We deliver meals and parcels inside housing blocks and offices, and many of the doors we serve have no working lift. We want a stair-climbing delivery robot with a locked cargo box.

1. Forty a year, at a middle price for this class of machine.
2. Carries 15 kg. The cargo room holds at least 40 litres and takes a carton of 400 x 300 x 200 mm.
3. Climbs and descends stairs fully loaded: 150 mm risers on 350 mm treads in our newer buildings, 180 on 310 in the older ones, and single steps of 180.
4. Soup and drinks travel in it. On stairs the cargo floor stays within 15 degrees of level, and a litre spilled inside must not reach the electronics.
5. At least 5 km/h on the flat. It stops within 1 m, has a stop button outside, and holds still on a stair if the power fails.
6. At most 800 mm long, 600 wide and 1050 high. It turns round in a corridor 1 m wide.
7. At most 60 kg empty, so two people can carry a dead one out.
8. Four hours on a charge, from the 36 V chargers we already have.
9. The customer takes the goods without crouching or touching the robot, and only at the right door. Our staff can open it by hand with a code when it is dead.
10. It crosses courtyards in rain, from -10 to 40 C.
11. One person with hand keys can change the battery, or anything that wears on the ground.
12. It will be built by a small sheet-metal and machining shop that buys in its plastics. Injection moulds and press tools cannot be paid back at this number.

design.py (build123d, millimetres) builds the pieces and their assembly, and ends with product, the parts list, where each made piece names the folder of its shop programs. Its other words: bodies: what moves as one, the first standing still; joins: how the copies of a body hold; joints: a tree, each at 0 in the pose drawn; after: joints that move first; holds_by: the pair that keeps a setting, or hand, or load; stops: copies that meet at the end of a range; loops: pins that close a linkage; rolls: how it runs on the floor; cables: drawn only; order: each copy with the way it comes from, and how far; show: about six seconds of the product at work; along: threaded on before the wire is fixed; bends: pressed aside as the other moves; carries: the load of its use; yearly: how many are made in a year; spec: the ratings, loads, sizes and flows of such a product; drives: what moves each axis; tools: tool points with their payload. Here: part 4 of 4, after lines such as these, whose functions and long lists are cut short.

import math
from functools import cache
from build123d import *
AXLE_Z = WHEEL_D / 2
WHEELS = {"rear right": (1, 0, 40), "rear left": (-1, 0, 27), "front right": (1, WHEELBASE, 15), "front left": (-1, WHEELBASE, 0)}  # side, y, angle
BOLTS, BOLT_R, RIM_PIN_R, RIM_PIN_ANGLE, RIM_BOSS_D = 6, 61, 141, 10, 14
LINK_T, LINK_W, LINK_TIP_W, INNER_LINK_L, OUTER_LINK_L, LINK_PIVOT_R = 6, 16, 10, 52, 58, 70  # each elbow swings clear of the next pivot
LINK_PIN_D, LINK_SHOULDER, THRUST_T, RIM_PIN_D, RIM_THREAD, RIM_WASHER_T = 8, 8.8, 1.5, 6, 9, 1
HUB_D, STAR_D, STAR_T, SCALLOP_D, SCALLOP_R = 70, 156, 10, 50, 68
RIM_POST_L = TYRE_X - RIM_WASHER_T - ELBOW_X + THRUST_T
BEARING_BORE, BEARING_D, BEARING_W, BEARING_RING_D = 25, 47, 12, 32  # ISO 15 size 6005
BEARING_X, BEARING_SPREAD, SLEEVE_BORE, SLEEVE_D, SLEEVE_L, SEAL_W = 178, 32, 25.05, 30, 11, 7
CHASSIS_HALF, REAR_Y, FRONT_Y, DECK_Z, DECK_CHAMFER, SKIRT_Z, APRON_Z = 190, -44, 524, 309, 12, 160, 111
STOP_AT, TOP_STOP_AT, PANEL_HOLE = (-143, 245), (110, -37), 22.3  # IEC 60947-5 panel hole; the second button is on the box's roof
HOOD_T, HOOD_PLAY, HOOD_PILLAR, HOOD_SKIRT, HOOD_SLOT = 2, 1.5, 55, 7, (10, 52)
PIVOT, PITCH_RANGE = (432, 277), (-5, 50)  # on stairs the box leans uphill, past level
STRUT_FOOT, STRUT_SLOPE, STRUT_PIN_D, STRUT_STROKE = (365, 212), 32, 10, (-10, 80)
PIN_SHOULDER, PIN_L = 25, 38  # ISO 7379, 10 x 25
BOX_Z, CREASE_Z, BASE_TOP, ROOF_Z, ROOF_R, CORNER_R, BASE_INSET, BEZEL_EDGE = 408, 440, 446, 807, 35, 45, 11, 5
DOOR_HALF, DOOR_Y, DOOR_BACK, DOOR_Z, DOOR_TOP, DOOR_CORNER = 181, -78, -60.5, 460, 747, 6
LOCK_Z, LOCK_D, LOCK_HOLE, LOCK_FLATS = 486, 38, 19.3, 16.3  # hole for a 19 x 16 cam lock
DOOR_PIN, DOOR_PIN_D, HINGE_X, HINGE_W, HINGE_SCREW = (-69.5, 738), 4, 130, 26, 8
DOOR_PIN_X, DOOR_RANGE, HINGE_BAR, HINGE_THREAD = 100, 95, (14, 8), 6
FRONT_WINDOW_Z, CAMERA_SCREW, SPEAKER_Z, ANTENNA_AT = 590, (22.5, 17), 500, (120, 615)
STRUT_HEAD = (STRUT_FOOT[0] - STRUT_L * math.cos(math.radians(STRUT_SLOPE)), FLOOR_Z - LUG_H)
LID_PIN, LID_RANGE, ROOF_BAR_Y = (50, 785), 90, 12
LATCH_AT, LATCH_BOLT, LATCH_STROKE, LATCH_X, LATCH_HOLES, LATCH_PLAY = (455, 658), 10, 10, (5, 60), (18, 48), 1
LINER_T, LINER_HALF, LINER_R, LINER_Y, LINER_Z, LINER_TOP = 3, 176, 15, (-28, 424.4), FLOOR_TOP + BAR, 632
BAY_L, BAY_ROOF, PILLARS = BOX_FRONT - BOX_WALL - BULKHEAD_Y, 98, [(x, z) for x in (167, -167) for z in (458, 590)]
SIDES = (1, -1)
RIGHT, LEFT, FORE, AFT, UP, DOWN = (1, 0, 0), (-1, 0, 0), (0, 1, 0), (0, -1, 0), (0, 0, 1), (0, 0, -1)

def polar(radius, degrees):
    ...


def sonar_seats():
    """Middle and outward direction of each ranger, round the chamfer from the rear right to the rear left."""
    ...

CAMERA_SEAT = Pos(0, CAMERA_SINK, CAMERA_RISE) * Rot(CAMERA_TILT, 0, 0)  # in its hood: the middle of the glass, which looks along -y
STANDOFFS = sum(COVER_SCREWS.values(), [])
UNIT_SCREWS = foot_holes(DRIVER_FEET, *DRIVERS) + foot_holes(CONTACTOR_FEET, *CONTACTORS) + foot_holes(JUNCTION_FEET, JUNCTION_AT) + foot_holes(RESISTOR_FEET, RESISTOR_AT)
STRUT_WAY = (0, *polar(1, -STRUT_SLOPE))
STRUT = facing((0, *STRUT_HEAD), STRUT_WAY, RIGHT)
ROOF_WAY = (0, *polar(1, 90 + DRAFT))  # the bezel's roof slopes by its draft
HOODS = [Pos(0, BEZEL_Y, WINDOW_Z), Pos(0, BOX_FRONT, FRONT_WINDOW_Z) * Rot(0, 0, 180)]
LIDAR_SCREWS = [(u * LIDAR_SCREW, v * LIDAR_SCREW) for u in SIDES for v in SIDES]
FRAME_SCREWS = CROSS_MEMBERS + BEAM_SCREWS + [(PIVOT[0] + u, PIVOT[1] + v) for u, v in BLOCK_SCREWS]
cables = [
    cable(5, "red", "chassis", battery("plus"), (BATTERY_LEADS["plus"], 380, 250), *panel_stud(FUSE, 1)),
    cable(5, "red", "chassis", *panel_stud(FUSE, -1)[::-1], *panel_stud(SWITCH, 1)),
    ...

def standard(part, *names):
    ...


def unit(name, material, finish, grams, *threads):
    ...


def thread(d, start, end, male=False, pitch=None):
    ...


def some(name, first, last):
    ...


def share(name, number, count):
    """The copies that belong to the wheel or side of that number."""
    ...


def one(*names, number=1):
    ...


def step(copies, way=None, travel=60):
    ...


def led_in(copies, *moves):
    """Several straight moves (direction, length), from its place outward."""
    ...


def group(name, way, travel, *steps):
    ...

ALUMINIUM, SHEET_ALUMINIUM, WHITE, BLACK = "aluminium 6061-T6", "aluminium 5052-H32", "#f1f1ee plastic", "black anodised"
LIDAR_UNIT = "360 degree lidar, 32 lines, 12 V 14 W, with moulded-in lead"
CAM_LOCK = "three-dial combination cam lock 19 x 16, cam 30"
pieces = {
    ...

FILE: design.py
    "Panel nut": unit("panel nut M22 x 1.5", "PA6", "grey plastic", 2, thread(22, (0, 0, 0), (0, 0, 5), pitch=1.5)),
    "Computer": unit("fanless navigation computer 36 V 20 W", "aluminium", BLACK, 900),
    "Router": unit("LTE and Wi-Fi router 12 V 4 W", "aluminium", "grey paint", 250),
    "Antenna": unit("self-adhesive LTE and Wi-Fi antenna", "PET", "black plastic", 4),
    "Speaker": unit("sealed speaker 40 mm, 8 ohm 2 W", "steel", "black plastic", 25),
    "Lidar base": unit(LIDAR_UNIT, "aluminium", "aluminium", 190, *[thread(3, (*at, 0), (*at, 8)) for at in LIDAR_SCREWS]),
    "Lidar window": unit(LIDAR_UNIT, "PC", "#0b0b10 plastic", 150),
    "Lidar cap": unit(LIDAR_UNIT, "aluminium", "aluminium", 110),
    "Depth camera": unit("stereo depth camera, USB 5 V 2 W", "aluminium", "#0b0b10 plastic", 90, *[thread(3, (side * CAMERA_SCREW[0], CAMERA_SCREW[1], -10), (side * CAMERA_SCREW[0], CAMERA_SCREW[1], -4)) for side in SIDES]),
    "Range sensor": unit("sealed ultrasonic range sensor 5 V 0.1 W, addressed serial bus", "ABS", "black plastic", 7),
    "Light line": unit("flexible LED light line 8 x 3, blue, 12 V 4 W, self-adhesive", "PVC", "#b4b8ff plastic", 45),
    "Light bar": unit("LED light bar 234 x 10, blue-violet, 12 V 1.5 W", "PC", "#b4a8ff plastic", 18),
    "Right LED strip": unit("side-bending LED strip 8 mm, amber, 12 V 2 W, right", "PET", "yellow plastic", 8),
    "Left LED strip": unit("side-bending LED strip 8 mm, amber, 12 V 2 W, left", "PET", "yellow plastic", 8),
    "Status lamp": unit("LED status lamp 8 mm, blue, 12 V 0.2 W", "PC", "#c8ccff plastic", 2),
    "Lock barrel": unit(CAM_LOCK, "zinc", "black paint", 55, thread(19, (0, 0, 0), (0, 0, -16), True, 1)),
    "Lock nut": unit(CAM_LOCK, "zinc steel", "zinc steel", 3, thread(19, (0, 0, 0), (0, 0, 3), pitch=1)),
    "Lock knob": unit(CAM_LOCK, "zinc", "black paint", 55),
    "Lock cam": unit(CAM_LOCK, "zinc steel", "zinc steel", 10),

    "Bearing outer ring": {"bought": "BEARING 6005"},
    "Bearing inner ring": {"bought": "BEARING 6005"},
    "Pivot bearing outer ring": {"bought": "BEARING 6004"},
    "Pivot bearing inner ring": {"bought": "BEARING 6004"},
    "Bearing spacer": unit("spacer sleeve 30 x 25.2 x 20", "steel", "steel", 33),
    "Circlip": {**unit("bore circlip DIN 472 47 x 1.75, groove 49.5 x 1.85", "spring steel", "blackened spring steel", 6.7), "flexible": True},
    "Shaft seal": unit("rotary shaft seal 30 x 47 x 7, type A, NBR", "rubber", "black rubber", 14),
    "Bolt sleeve": unit("spacer sleeve 10 x 6.4 x 30", "aluminium", "aluminium", 3.8),
    "Thrust washer": unit("plain thrust washer 8.2 x 15 x 1.5, plastic", "acetal", "black plastic", 0.3),
    "Link bush": unit("flanged plain bush 8 x 10 x 5.5, flange 15, plastic", "filled pa6 with solid lubricant", "dark grey plastic", 0.37),
    "Hub key": unit("parallel key DIN6885 A 6 x 6 x 20, steel C45", "steel C45", "steel", 5),
    "Axle washer": unit("washer ISO 7094, 9 x 28 x 3", "stainless steel", "stainless steel", 13),
    "Pivot shim": unit("shim ring DIN 988, 20 x 28 x 2", "stainless steel", "stainless steel", 4.7),  # picked in steps of 0.1 to take up the end play
    "Lug bush": unit("wrapped plain bush 10 x 12 x 10, PTFE-lined", "bronze", "bronze", 3),
    "Lid bush": unit("flanged plain bush 8 x 10 x 6, flange 15, plastic", "acetal", "grey plastic", 1),
    "Grommet": unit("split rubber grommet 8 for a 20 hole", "rubber", "black rubber", 4),
    "Lid grommet": unit("split sealing grommet 5 for a 20 hole", "rubber", "black rubber", 3),
    "Harness clip": unit("hinged stand-off cable clamp 8, 31 high, M4 stud", "PA6", "black plastic", 3, thread(4, (0, 0, 0), (0, 0, -5), True)),
    "Small grommet": unit("rubber grommet 8 for a 14 hole", "rubber", "black rubber", 1),
    "Strut pin": unit("shoulder screw ISO 7379, 10 x 25, M8", "steel", "blackened steel", 28, thread(8, (0, 0, -PIN_SHOULDER), (0, 0, -PIN_L), True)),
    "Pivot screw": unit("low-head shoulder screw 8 x 8.8, M6 x 9", "stainless steel", "stainless steel", 7, thread(6, (0, 0, 0), (0, 0, 1 - STAR_T), True)),
    "Elbow screw": unit("low-head shoulder screw 8 x 8.8, M6 x 6", "stainless steel", "stainless steel", 6.5, thread(6, (0, 0, 0), (0, 0, -LINK_T), True)),
    "Rim screw": unit("low-head shoulder screw 6 x 30, M5 x 9", "stainless steel", "blackened steel", 9, thread(5, (0, 0, 0), (0, 0, -RIM_THREAD), True)),
    "Rim post": unit("hexagon standoff M5 x 18, male and female", "stainless steel", "stainless steel", 7, thread(5, (0, 0, 0), (0, 0, -LINK_T), True), thread(5, (0, 0, RIM_POST_L), (0, 0, RIM_POST_L - 10))),
    "Cover standoff": unit("hexagon standoff M4 x 15, male and female", "stainless steel", "stainless steel", 5, thread(4, (0, 0, 0), (0, 0, -5), True), thread(4, (0, 0, 15), (0, 0, 7))),
    "Hood pillar": unit("hexagon standoff M3 x 55, male and female", "aluminium", "aluminium", 4, thread(3, (0, 0, 0), (0, 0, -6), True), thread(3, (0, 0, HOOD_PILLAR), (0, 0, HOOD_PILLAR - 6))),
    "Bay pillar": unit("hexagon standoff M4 x 110, female at both ends", "aluminium", "aluminium", 12, thread(4, (0, 0, 0), (0, 0, 10)), thread(4, (0, 0, BAY_L), (0, 0, BAY_L - 10))),
    "Board standoff": unit("hexagon standoff M3 x 8, male and female", "stainless steel", "stainless steel", 1.5, thread(3, (0, 0, 0), (0, 0, -3), True), thread(3, (0, 0, 8), (0, 0, 2))),
    **standard("ISO2338 4x60", "Door pin"),
    **standard("ISO7089 M5", "Rim washer"),
    # Screws in metal are set with medium threadlocker; those through plastic skins have a dry nylon patch instead.
    **standard("ISO7380 M8x16", "Axle screw"),
    **standard("ISO7380 M6x16", "Frame screw", "Belly screw", "Cheek screw", "Roof bar screw"),
    **standard("ISO7380 M5x10", "Shell screw", "Liner screw", "Tray screw"),
    **standard("ISO7380 M5x8", "Base screw", "Foot screw"),
    **standard("ISO7380 M4x20", "Lid plate screw"),
    **standard("ISO7380 M4x10", "Hinge screw"),
    **standard("ISO7380 M4x8", "Unit screw", "Cover screw", "Fairing screw", "Lid motor screw", "Pillar screw", "Latch screw", "Striker screw", "Lid encoder screw"),
    **standard("ISO7380 M4x6", "Nose screw"),  # its tip stays inside the tray's wall, away from the battery
    **standard("ISO7380 M3x8", "Camera screw", "Lidar screw"),
    **standard("ISO7380 M3x6", "Board screw", "Bay screw", "Encoder screw"),
    **standard("ISO4762 M6x25", "Foot lug screw"),
    **standard("ISO4762 M5x45", "Neck screw"),
    **standard("ISO4762 M5x20", "Gearbox screw"),
    **standard("ISO4762 M5x16", "Tie bar screw"),
    "Cap bolt": {"bought": "ISO10642 M6x45", "finish": "dark grey paint"},
    **standard("ISO10642 M6x35", "Head lug screw"),
    **standard("ISO10642 M5x16", "Floor screw"),
    **standard("ISO10642 M5x10", "Battery screw"),
    **standard("ISO4026 M6x8", "Cheek set screw"),
    **standard("ISO4026 M5x8", "Gooseneck set screw"),
    **standard("TAPPING 3.5x13", "Pedestal screw"),
}

LIDAR_PARTS = one("Lidar base", "Lidar window", "Lidar cap")
bodies = {
    "chassis": ["Side plate-1"],
    # Each pair of links folds on its three pins as the tyre dents, freely over 50; here the wheel is one body
    **{f"{wheel} wheel": one("Gearbox shaft", "Axle", "Bearing spacer", "Running sleeve", "Hub key", "Hub", "Axle washer", "Axle screw", "Tyre", "Hub cap", number=n) + share("Bearing inner ring", n, 2) + share("Thrust washer", n + 4, BOLTS) + share("Link bush", n + 4, BOLTS)
       + [copy for name in ("Cap bolt", "Thrust washer", "Link bush", "Pivot screw", "Inner link", "Outer link", "Elbow screw", "Rim post", "Rim screw", "Rim washer", "Bolt sleeve") for copy in share(name, n, BOLTS)] for n, wheel in enumerate(WHEELS, 1)},
    "box": one("Pivot shaft", "Pitch encoder hub", "Right neck shroud", "Left neck shroud", "Floor plate", "Spine", "Grommet", "Roof bar", "Bulkhead", "Computer", "Router", "Box board", "Liner", "Box base", "Box shell",
               "Front wall", "Bezel", "Arch lap", "Light line", "Right lamp lens", "Left lamp lens", "Right LED strip", "Left LED strip", "Speaker", "Door seal", "Lock plate", "Lid motor", "Latch", "Lid seal", "Front lid seal",
               "Liner end", "Door switch", "Lid encoder")
    + one("Strut lug", "Lug bush", "Harness clip", "Stop button body", "Stop button contacts", number=2) + ["Panel nut-5"] + some("Board standoff", 5, 8) + some("Board screw", 5, 8)
    + [copy for name in ("Cheek", "Pivot shim", "Cheek set screw", "Head lug screw", "Neck screw", "Post", "Roof bar screw", "Liner screw", "Floor insulation", "Side insulation", "Side lap", "Camera hood",
                         "Depth camera", "Antenna", "Door hinge", "Hinge plate", "Lid bush", "Floor rail", "Upright lap", "Latch screw", "Pivot bearing inner ring", "Ledge", "Vent baffle", "Lid encoder screw") for copy in some(name, 1, 2)]
    + [copy for name, count in (("Cheek screw", 6), ("Floor screw", 3), ("Foot screw", 8), ("Base screw", 6), ("Range sensor", 8), ("Pillar screw", 8)) for copy in some(name, 1, count)]
    + [copy for name in ("Camera screw", "Hinge screw", "Lid motor screw", "Bay screw", "Bay pillar", "Skin block", "Shell screw") for copy in some(name, 1, 4)],
    "strut": one("Strut motor", "Strut tube", "Strut fairing") + some("Fairing screw", 1, 2) + ["Strut pin-2"],
    "strut rod": one("Strut rod", "Strut pin"),
    "lid": one("Lid motor output", "Lid shaft", "Lid encoder magnet", "Lid plate", "Lid adhesive", "Lid", "Lid grommet", "Striker", "Pedestal", "Status lamp") + LIDAR_PARTS + some("Gooseneck", 1, 2) + some("Gooseneck set screw", 1, 2)
    + some("Striker screw", 1, 2) + some("Lid plate screw", 1, 4) + some("Pedestal screw", 1, 4) + some("Lidar screw", 1, 4),
    "latch": ["Latch bolt-1"],
    "door": one("Door", "Door magnet", "Lock barrel", "Lock nut") + some("Door pin", 1, 2),
    "lock": one("Lock knob", "Lock cam"),
    "stop button": ["Stop button head-1"],
    "top stop button": ["Stop button head-2"],
}

# Strips, blocks and backing plates are bonded with methacrylate, and the lid's plate with elastic adhesive; lenses, lamps and sensors with tape or sealant. The pedestal's bosses are bedded in sealant,
# and a bead of silicone seals the liner to the bulkhead and its end to the bezel.
joins = [
    *[[ring, f"Axle-{n}", "press"] for n in range(1, 5) for ring in share("Bearing inner ring", n, 2)],
    *[[*one("Shaft seal", "Wheel housing", number=n), "press"] for n in range(1, 5)],
    *[[f"Link bush-{k}", link, "press"] for k, link in enumerate(some("Inner link", 1, len(WHEELS) * BOLTS) + some("Outer link", 1, len(WHEELS) * BOLTS), 1)],
    *[[*one(*pair, number=n), "press"] for n in (1, 2) for pair in (("Pivot bearing outer ring", "Pivot block"), ("Lug bush", "Strut lug"), ("Lid bush", "Post"))],
    *[[copy, "Pivot shaft-1", "glue"] for copy in some("Pivot bearing inner ring", 1, 2) + ["Pitch encoder hub-1"]],  # they slide on, with retaining compound
    *[[copy, ground, "glue"] for ground, copies in {
        "Deck cover-1": ["Slot collar-1"],
        "Rear cover-1": ["Light bar-1"],
        "Box base-1": some("Side lap", 1, 2) + some("Range sensor", 2, 7),
        "Box shell-1": some("Skin block", 1, 4) + one("Arch lap", "Light line", "Lid seal"),
        "Front wall-1": some("Upright lap", 1, 2) + some("Antenna", 1, 2) + some("Vent baffle", 1, 2) + ["Camera hood-2", "Speaker-1", "Front lid seal-1"],
        "Bezel-1": one("Arch lap", "Camera hood", "Right lamp lens", "Left lamp lens", "Right LED strip", "Left LED strip", "Door seal", "Lock plate", "Door switch", "Range sensor") + ["Range sensor-8"] + some("Hinge plate", 1, 2),
        "Door-1": some("Door pin", 1, 2) + ["Door magnet-1"],
        "Lid shaft-1": ["Lid encoder magnet-1"],
        "Floor plate-1": some("Floor insulation", 1, 2) + some("Floor rail", 1, 2),
        "Liner-1": some("Side insulation", 1, 2) + some("Ledge", 1, 2) + ["Liner end-1"],
        "Lid-1": one("Lid adhesive", "Status lamp"),
        "Lid plate-1": ["Lid adhesive-1"],
    }.items() for copy in copies],
]


def bearing(number):
    return one("Bearing outer ring", "Bearing inner ring", number=number)


def drive_steps(n, out, inward):
    wheel, (_, _, angle) = list(WHEELS.items())[n - 1]
    return [*group(f"{wheel} axle", out, 80, step(f"Wheel housing-{n}"), step(f"Axle-{n}", inward, 100), step(bearing(2 * n - 1), out, 90), step(f"Bearing spacer-{n}", out, 90), step(bearing(2 * n), out),
                   step(f"Circlip-{n}", out), step(f"Shaft seal-{n}", out), step(f"Running sleeve-{n}", out), step(f"Hub key-{n}", (0, *polar(1, angle)))),
            step(one("Wheel gearbox", "Wheel motor", "Wheel brake", "Wheel encoder", "Gearbox shaft", number=n), inward), step(share("Gearbox screw", n, 4), out, 100)]


def side_steps(n, out, inward):
    return group(("right side", "left side")[n - 1], out, 200, step(f"Side plate-{n}"), *drive_steps(n, out, inward), *drive_steps(n + 2, out, inward), step(share("Cover standoff", n, len(STANDOFFS)), out),
                 *[step("Harness clip-1", inward, 160)] * (n == 1), *[step(one("Main switch", "Main fuse", "Charge socket"), out), step(some("Panel nut", 2, 4), inward)] * (n == 2)) + [
        step(share("Frame screw", n, len(FRAME_SCREWS)) + [f"Tie bar screw-{n}"], out)]


def pivot_steps(n, out, inward):
    return [step(f"Cheek-{n}", out), *[step("Harness clip-2", inward)] * (n == 1), step(f"Cheek set screw-{n}", FORE), step(f"Pivot shim-{n}", out),
            *group(f"pivot block {n}", out, 60, step(f"Pivot block-{n}"), step(one("Pivot bearing outer ring", "Pivot bearing inner ring", number=n), inward))]


def post_steps(n, out, inward):
    return group(f"post {n}", out, 60, step(f"Post-{n}"), step(f"Lid bush-{n}", inward)) + [step(f"Roof bar screw-{n}", out)]

def camera_steps(n, inward):
    seat = Plane(HOODS[n - 1] * CAMERA_SEAT)
    return group(f"camera {n}", inward, 60, step(f"Camera hood-{n}"), step(f"Depth camera-{n}", tuple(seat.y_dir)), step(share("Camera screw", n, 2), tuple(-seat.z_dir)))


def sonar_steps(*numbers):
    return [step(f"Range sensor-{n}", sonar_seats()[n - 1][1]) for n in numbers]


def wheel_steps(n, wheel):
    out, inward = (WHEELS[wheel][0], 0, 0), (-WHEELS[wheel][0], 0, 0)
    links = [step(share(name, n, BOLTS), inward) for name in ("Rim washer", "Rim post")]
    for link, screw, number in (("Inner link", "Pivot screw", n), ("Outer link", "Elbow screw", n + 4)):
        bushed = group(f"{wheel} {link.lower()}s", inward, 60, step(share(link, n, BOLTS)), step(share("Link bush", number, BOLTS), inward))
        links += [step(share("Thrust washer", number, BOLTS), inward), *bushed, step(share(screw, n, BOLTS), inward)]
    return group(f"{wheel} wheel", out, 80, step(f"Hub-{n}"), step(f"Tyre-{n}", out), step(share("Bolt sleeve", n, BOLTS) + share("Rim screw", n, BOLTS), out), *links) + [
        step(f"Axle washer-{n}", out), step(f"Axle screw-{n}", out), step(f"Hub cap-{n}", out), step(share("Cap bolt", n, BOLTS), out)]


def each_side(steps):
    return steps(1, RIGHT, LEFT) + steps(2, LEFT, RIGHT)


UP_THE_STRUT = tuple(-Vector(STRUT_WAY))
INTO_ROOF = tuple(-Vector(ROOF_WAY))
# Service: fuse, main switch and charge socket are reached from outside. The front cover comes off (4 screws) and the battery draws out on its tray (4 screws, one plug).
# A wheel comes off whole (7 screws), and the belly plate drops with drivers and power board (4 screws). The front wall comes off over computer, router and box board (4 screws).
# With that off and the lid open, shell, bezel and door slide off to the rear (4 screws) and bare the lid's drive; the lid lifts off its goosenecks (4 screws).
order = [
    step(some("Cross member", 1, 3) + one("Tie bar", "Strut beam")),
    *group("foot lug", AFT, 60, step("Strut lug-1"), step("Lug bush-1", RIGHT)), step(some("Foot lug screw", 1, 2), FORE, 120),
    *group("pivot", UP, 100, step("Pivot shaft-1"), *each_side(pivot_steps)),
    *each_side(side_steps),
    step(one("Pitch encoder", "Pitch encoder hub"), RIGHT), step(some("Encoder screw", 1, 2) + ["Small grommet-1"], RIGHT),
    *group("belly", DOWN, 160, step("Belly plate-1"), step(some("Motor driver", 1, 3) + some("Contactor", 1, 2) + one("Distribution box", "Brake resistor") + some("Board standoff", 1, 4), UP),
           step(some("Unit screw", 1, len(UNIT_SCREWS)) + ["Power board-1"], UP, 100), step(some("Hood pillar", 1, 4), UP, 100), step("Board hood-1", UP, 100), step(some("Board screw", 1, 4), UP)),
    step(some("Belly screw", 1, 4), DOWN, 80),
    *group("strut", UP, 220, step(one("Strut motor", "Strut tube", "Strut rod")), step("Strut fairing-1", UP_THE_STRUT, 250), step(some("Fairing screw", 1, 2), tuple(-Plane(STRUT).y_dir))),
    led_in("Strut pin-1", (LEFT, 42), (UP, 220)),
    *group("deck", UP, 260, step("Deck cover-1"), step("Slot collar-1", DOWN, 160)),
    step("Right middle cover-1", RIGHT, 240), step("Left middle cover-1", LEFT, 240),
    *group("rear cover", AFT, 80, step("Rear cover-1"), step("Light bar-1", AFT), step(one("Stop button body", "Stop button head"), AFT), step("Panel nut-1", FORE), step("Stop button contacts-1", FORE)),
    *each_side(lambda n, out, _: [step(share("Cover screw", n, len(STANDOFFS)), out, 80)]),
    *group("box frame", UP, 80,
           step("Floor plate-1"), step(one("Bulkhead", "Grommet"), UP), step(["Spine-1"] + some("Floor rail", 1, 2), UP),
           *group("head lug", DOWN, 60, step("Strut lug-2"), step("Lug bush-2", RIGHT)), step(some("Head lug screw", 1, 2), UP),
           *group("hoop", UP, 300, step(one("Lid shaft", "Roof bar")), step("Gooseneck-1", RIGHT, 80), step("Gooseneck-2", LEFT, 80), step(some("Gooseneck set screw", 1, 2), UP),
                  step(one("Lid motor", "Lid motor output"), RIGHT), *each_side(post_steps), step(some("Lid motor screw", 1, 4), RIGHT),
                  step(one("Lid encoder", "Lid encoder magnet"), LEFT), led_in(some("Lid encoder screw", 1, 2), (RIGHT, 20), (UP, 60))),
           step(some("Floor screw", 1, 3), DOWN), step(some("Foot screw", 1, 8), UP),
           *group("base", DOWN, 100, step("Box base-1"), *sonar_steps(2, 3, 4, 5, 6, 7), step(some("Side lap", 1, 2), UP)), step(some("Base screw", 1, 6), DOWN)),
    *each_side(lambda n, out, _: [led_in(share("Cheek screw", n, 3), (UP, 80), (out, 120))]), step("Strut pin-2", LEFT, 260),
    step("Right neck shroud-1", RIGHT, 180), step("Left neck shroud-1", LEFT, 180), step("Neck screw-1", RIGHT, 80), step("Neck screw-2", LEFT, 80),
    *group("battery", FORE, 120, step("Battery tray-1"), step("Battery-1", UP, 80), step(some("Battery screw", 1, 4), DOWN)),
    *each_side(lambda n, out, _: [step(share("Tray screw", n, 2), out, 80)]), step("Front cover-1", FORE, 120), step(some("Nose screw", 1, 4), FORE),
    led_in(one("Router", "Latch", "Latch bolt"), (DOWN, 35), (FORE, 130)), led_in("Computer-1", (UP, 22), (FORE, 130)), step(some("Board standoff", 5, 8) + some("Bay pillar", 1, 4), FORE, 130),
    step("Box board-1", FORE, 130), step(some("Bay screw", 1, 4) + some("Board screw", 5, 8), FORE, 130),
    step(some("Pillar screw", 1, 4) + some("Latch screw", 1, 2), AFT, 500),
    step(some("Floor insulation", 1, 2), AFT, 460), step("Liner-1", AFT, 500), step(some("Liner screw", 1, 2), UP, 400), step("Side insulation-1", UP, 360), step("Side insulation-2", UP, 360),
    step("Liner end-1", AFT), led_in(some("Ledge", 1, 2), (UP, 50), (FORE, 170), (UP, 160)),
    *group("shell", AFT, 560, step("Box shell-1"), step("Arch lap-1", AFT), step(some("Skin block", 1, 4), DOWN, 300), step("Light line-1", AFT, 560), step("Lid seal-1", FORE, 420)),
    *each_side(lambda n, _, inward: [led_in(f"Shell screw-{n}", (inward, 30), (AFT, 100))]), step(some("Shell screw", 3, 4), FORE, 130),
    *group("front wall", FORE, 80, step("Front wall-1"), *camera_steps(2, AFT), step(some("Antenna", 1, 2) + some("Upright lap", 1, 2) + some("Vent baffle", 1, 2) + ["Speaker-1"], AFT), step("Front lid seal-1", UP)),
    step(some("Pillar screw", 5, 8), FORE),
    {"group": "lid", "steps": [step("Lid-1"), step(one("Status lamp", "Lid grommet"), UP), {**step("Lid adhesive-1"), "in_place": "poured"}, step("Lid plate-1", DOWN, 180), step("Striker-1", DOWN, 180), step(some("Striker screw", 1, 2), DOWN, 180),
                               *group("lidar", UP, 60, step("Pedestal-1"), step(LIDAR_PARTS, UP), step(some("Lidar screw", 1, 4), DOWN)), step(some("Pedestal screw", 1, 4), DOWN, 180)]},
    {**step("@lid", UP, 180), "aside": {"Latch bolt-1": [LATCH_STROKE, 0, 0]}},
    *each_side(lambda n, _, inward: [led_in(share("Lid plate screw", n, 2), (DOWN, 40), (inward, 60), (AFT, 420))]),
    *group("bezel", AFT, 80, step("Bezel-1"), step(some("Hinge plate", 1, 2) + one("Lock plate", "Door switch"), FORE), *camera_steps(1, FORE), *sonar_steps(1, 8),
           step(one("Stop button body", "Stop button head", number=2), ROOF_WAY), step("Panel nut-5", INTO_ROOF), step("Stop button contacts-2", INTO_ROOF),
           step(one("Right LED strip", "Left LED strip", "Door seal"), AFT), step(one("Right lamp lens", "Left lamp lens"), AFT),
           *group("door", AFT, 60, step("Door-1"), step(some("Door hinge", 1, 2) + ["Door magnet-1"], FORE), step("Door pin-1", RIGHT, 90), step("Door pin-2", LEFT, 90), step(one("Lock barrel", "Lock knob"), AFT), step("Lock nut-1", FORE)),
           step(some("Hinge screw", 1, 4), FORE), step("Lock cam-1", FORE)),
    *[item for n, wheel in enumerate(WHEELS, 1) for item in wheel_steps(n, wheel)],
]

product = {
    "name": "Stair-climbing delivery robot",
    "yearly": 40,
    "pieces": pieces,
    "bodies": bodies,
    "joins": joins,
    "joints": [
        *[{"name": f"{wheel} wheel", "type": "hinge", "on": "chassis", "moves": f"{wheel} wheel", "at": [side * (BEARING_X + (BEARING_SPREAD + BEARING_W) / 2), y, AXLE_Z], "axis": LEFT} for wheel, (side, y, _) in WHEELS.items()],
        {"name": "pitch", "type": "hinge", "on": "chassis", "moves": "box", "at": [0, *PIVOT], "axis": LEFT, "range": PITCH_RANGE},
        {"name": "strut swing", "type": "hinge", "on": "box", "moves": "strut", "at": [0, *STRUT_HEAD], "axis": LEFT, "range": [-4, 4]},
        {"name": "strut stroke", "type": "slide", "on": "strut", "moves": "strut rod", "at": [0, *STRUT_FOOT], "axis": STRUT_WAY, "range": STRUT_STROKE},
        {"name": "lid", "type": "hinge", "on": "box", "moves": "lid", "at": [0, *LID_PIN], "axis": RIGHT, "range": [0, LID_RANGE], "after": {"latch": LATCH_STROKE}},
        {"name": "latch", "type": "slide", "on": "box", "moves": "latch", "at": [LATCH_X[0], *LATCH_AT], "axis": RIGHT, "range": [0, LATCH_STROKE]},
        {"name": "door", "type": "hinge", "on": "box", "moves": "door", "at": [0, *DOOR_PIN], "axis": LEFT, "range": [0, DOOR_RANGE], "after": {"lock": 90}, "holds_by": "hand"},
        {"name": "lock", "type": "hinge", "on": "door", "moves": "lock", "at": [0, DOOR_Y, LOCK_Z], "axis": FORE, "range": [0, 90], "holds_by": ["Lock knob-1", "Lock barrel-1"]},
        {"name": "stop button", "type": "slide", "on": "chassis", "moves": "stop button", "at": [STOP_AT[0], REAR_Y, STOP_AT[1]], "axis": FORE, "range": [0, 4]},
        {"name": "top stop button", "type": "slide", "on": "box", "moves": "top stop button", "at": [*TOP_STOP_AT, ROOF_Z], "axis": INTO_ROOF, "range": [0, 4]},
    ],
    "stops": [{"joint": "door", "at": DOOR_RANGE, "between": ["Door-1", "Bezel-1"]}],  # it bears about 50 N at the door's lower edge
    "bends": [["Lid seal-1", "Lid-1"]],  # the lid's rear edge wipes over the hollow seal as it lifts
    "loops": [{"between": ["strut rod", "chassis"], "at": [0, *STRUT_FOOT], "axis": RIGHT}],
    "rolls": {"along": FORE, "wheels": [[f"{wheel} wheel", f"Tyre-{n}"] for n, wheel in enumerate(WHEELS, 1)]},
    "drives": [
        *[{"joint": f"{wheel} wheel", "by": one("Wheel gearbox", "Gearbox shaft", number=n), "rated": 20, "peak": 40, "speed": 640, "brake": True} for n, wheel in enumerate(WHEELS, 1)],
        {"joint": "pitch", "by": one("Strut tube", "Strut rod"), "rated": 124, "peak": 186, "speed": 30, "brake": True},  # the strut's 1600 and 2400 N act on a lever of 78 to 93; the least is listed
        {"joint": "lid", "by": one("Lid motor", "Lid motor output"), "rated": 7, "peak": 12, "speed": 30, "brake": True},  # the lid is lowered on 1.5 N m until it lies on its seal; no brake, the worm locks itself
    ],
    "tools": [{"on": "Liner-1", "at": [0, 200, LINER_Z + LINER_T], "payload_kg": 15}],
    "carries": [{"on": ["Liner-1"], "newtons": 150}],
    "cables": cables,
    "order": order,
    "show": [
        {"move": {"roll": 500}, "seconds": 1.2},
        {"move": {"pitch": 40}, "seconds": 1.4},
        {"move": {"pitch": 0}, "seconds": 1.4},
        {"move": {"latch": LATCH_STROKE, "lock": 90}, "seconds": 0.4},
        {"move": {"lid": 80, "door": 80}, "seconds": 2.7},
    ],
    "spec": {"size": [532, 692, 911], "grams": 50000, "volts": 36, "run_hours": 4},
}
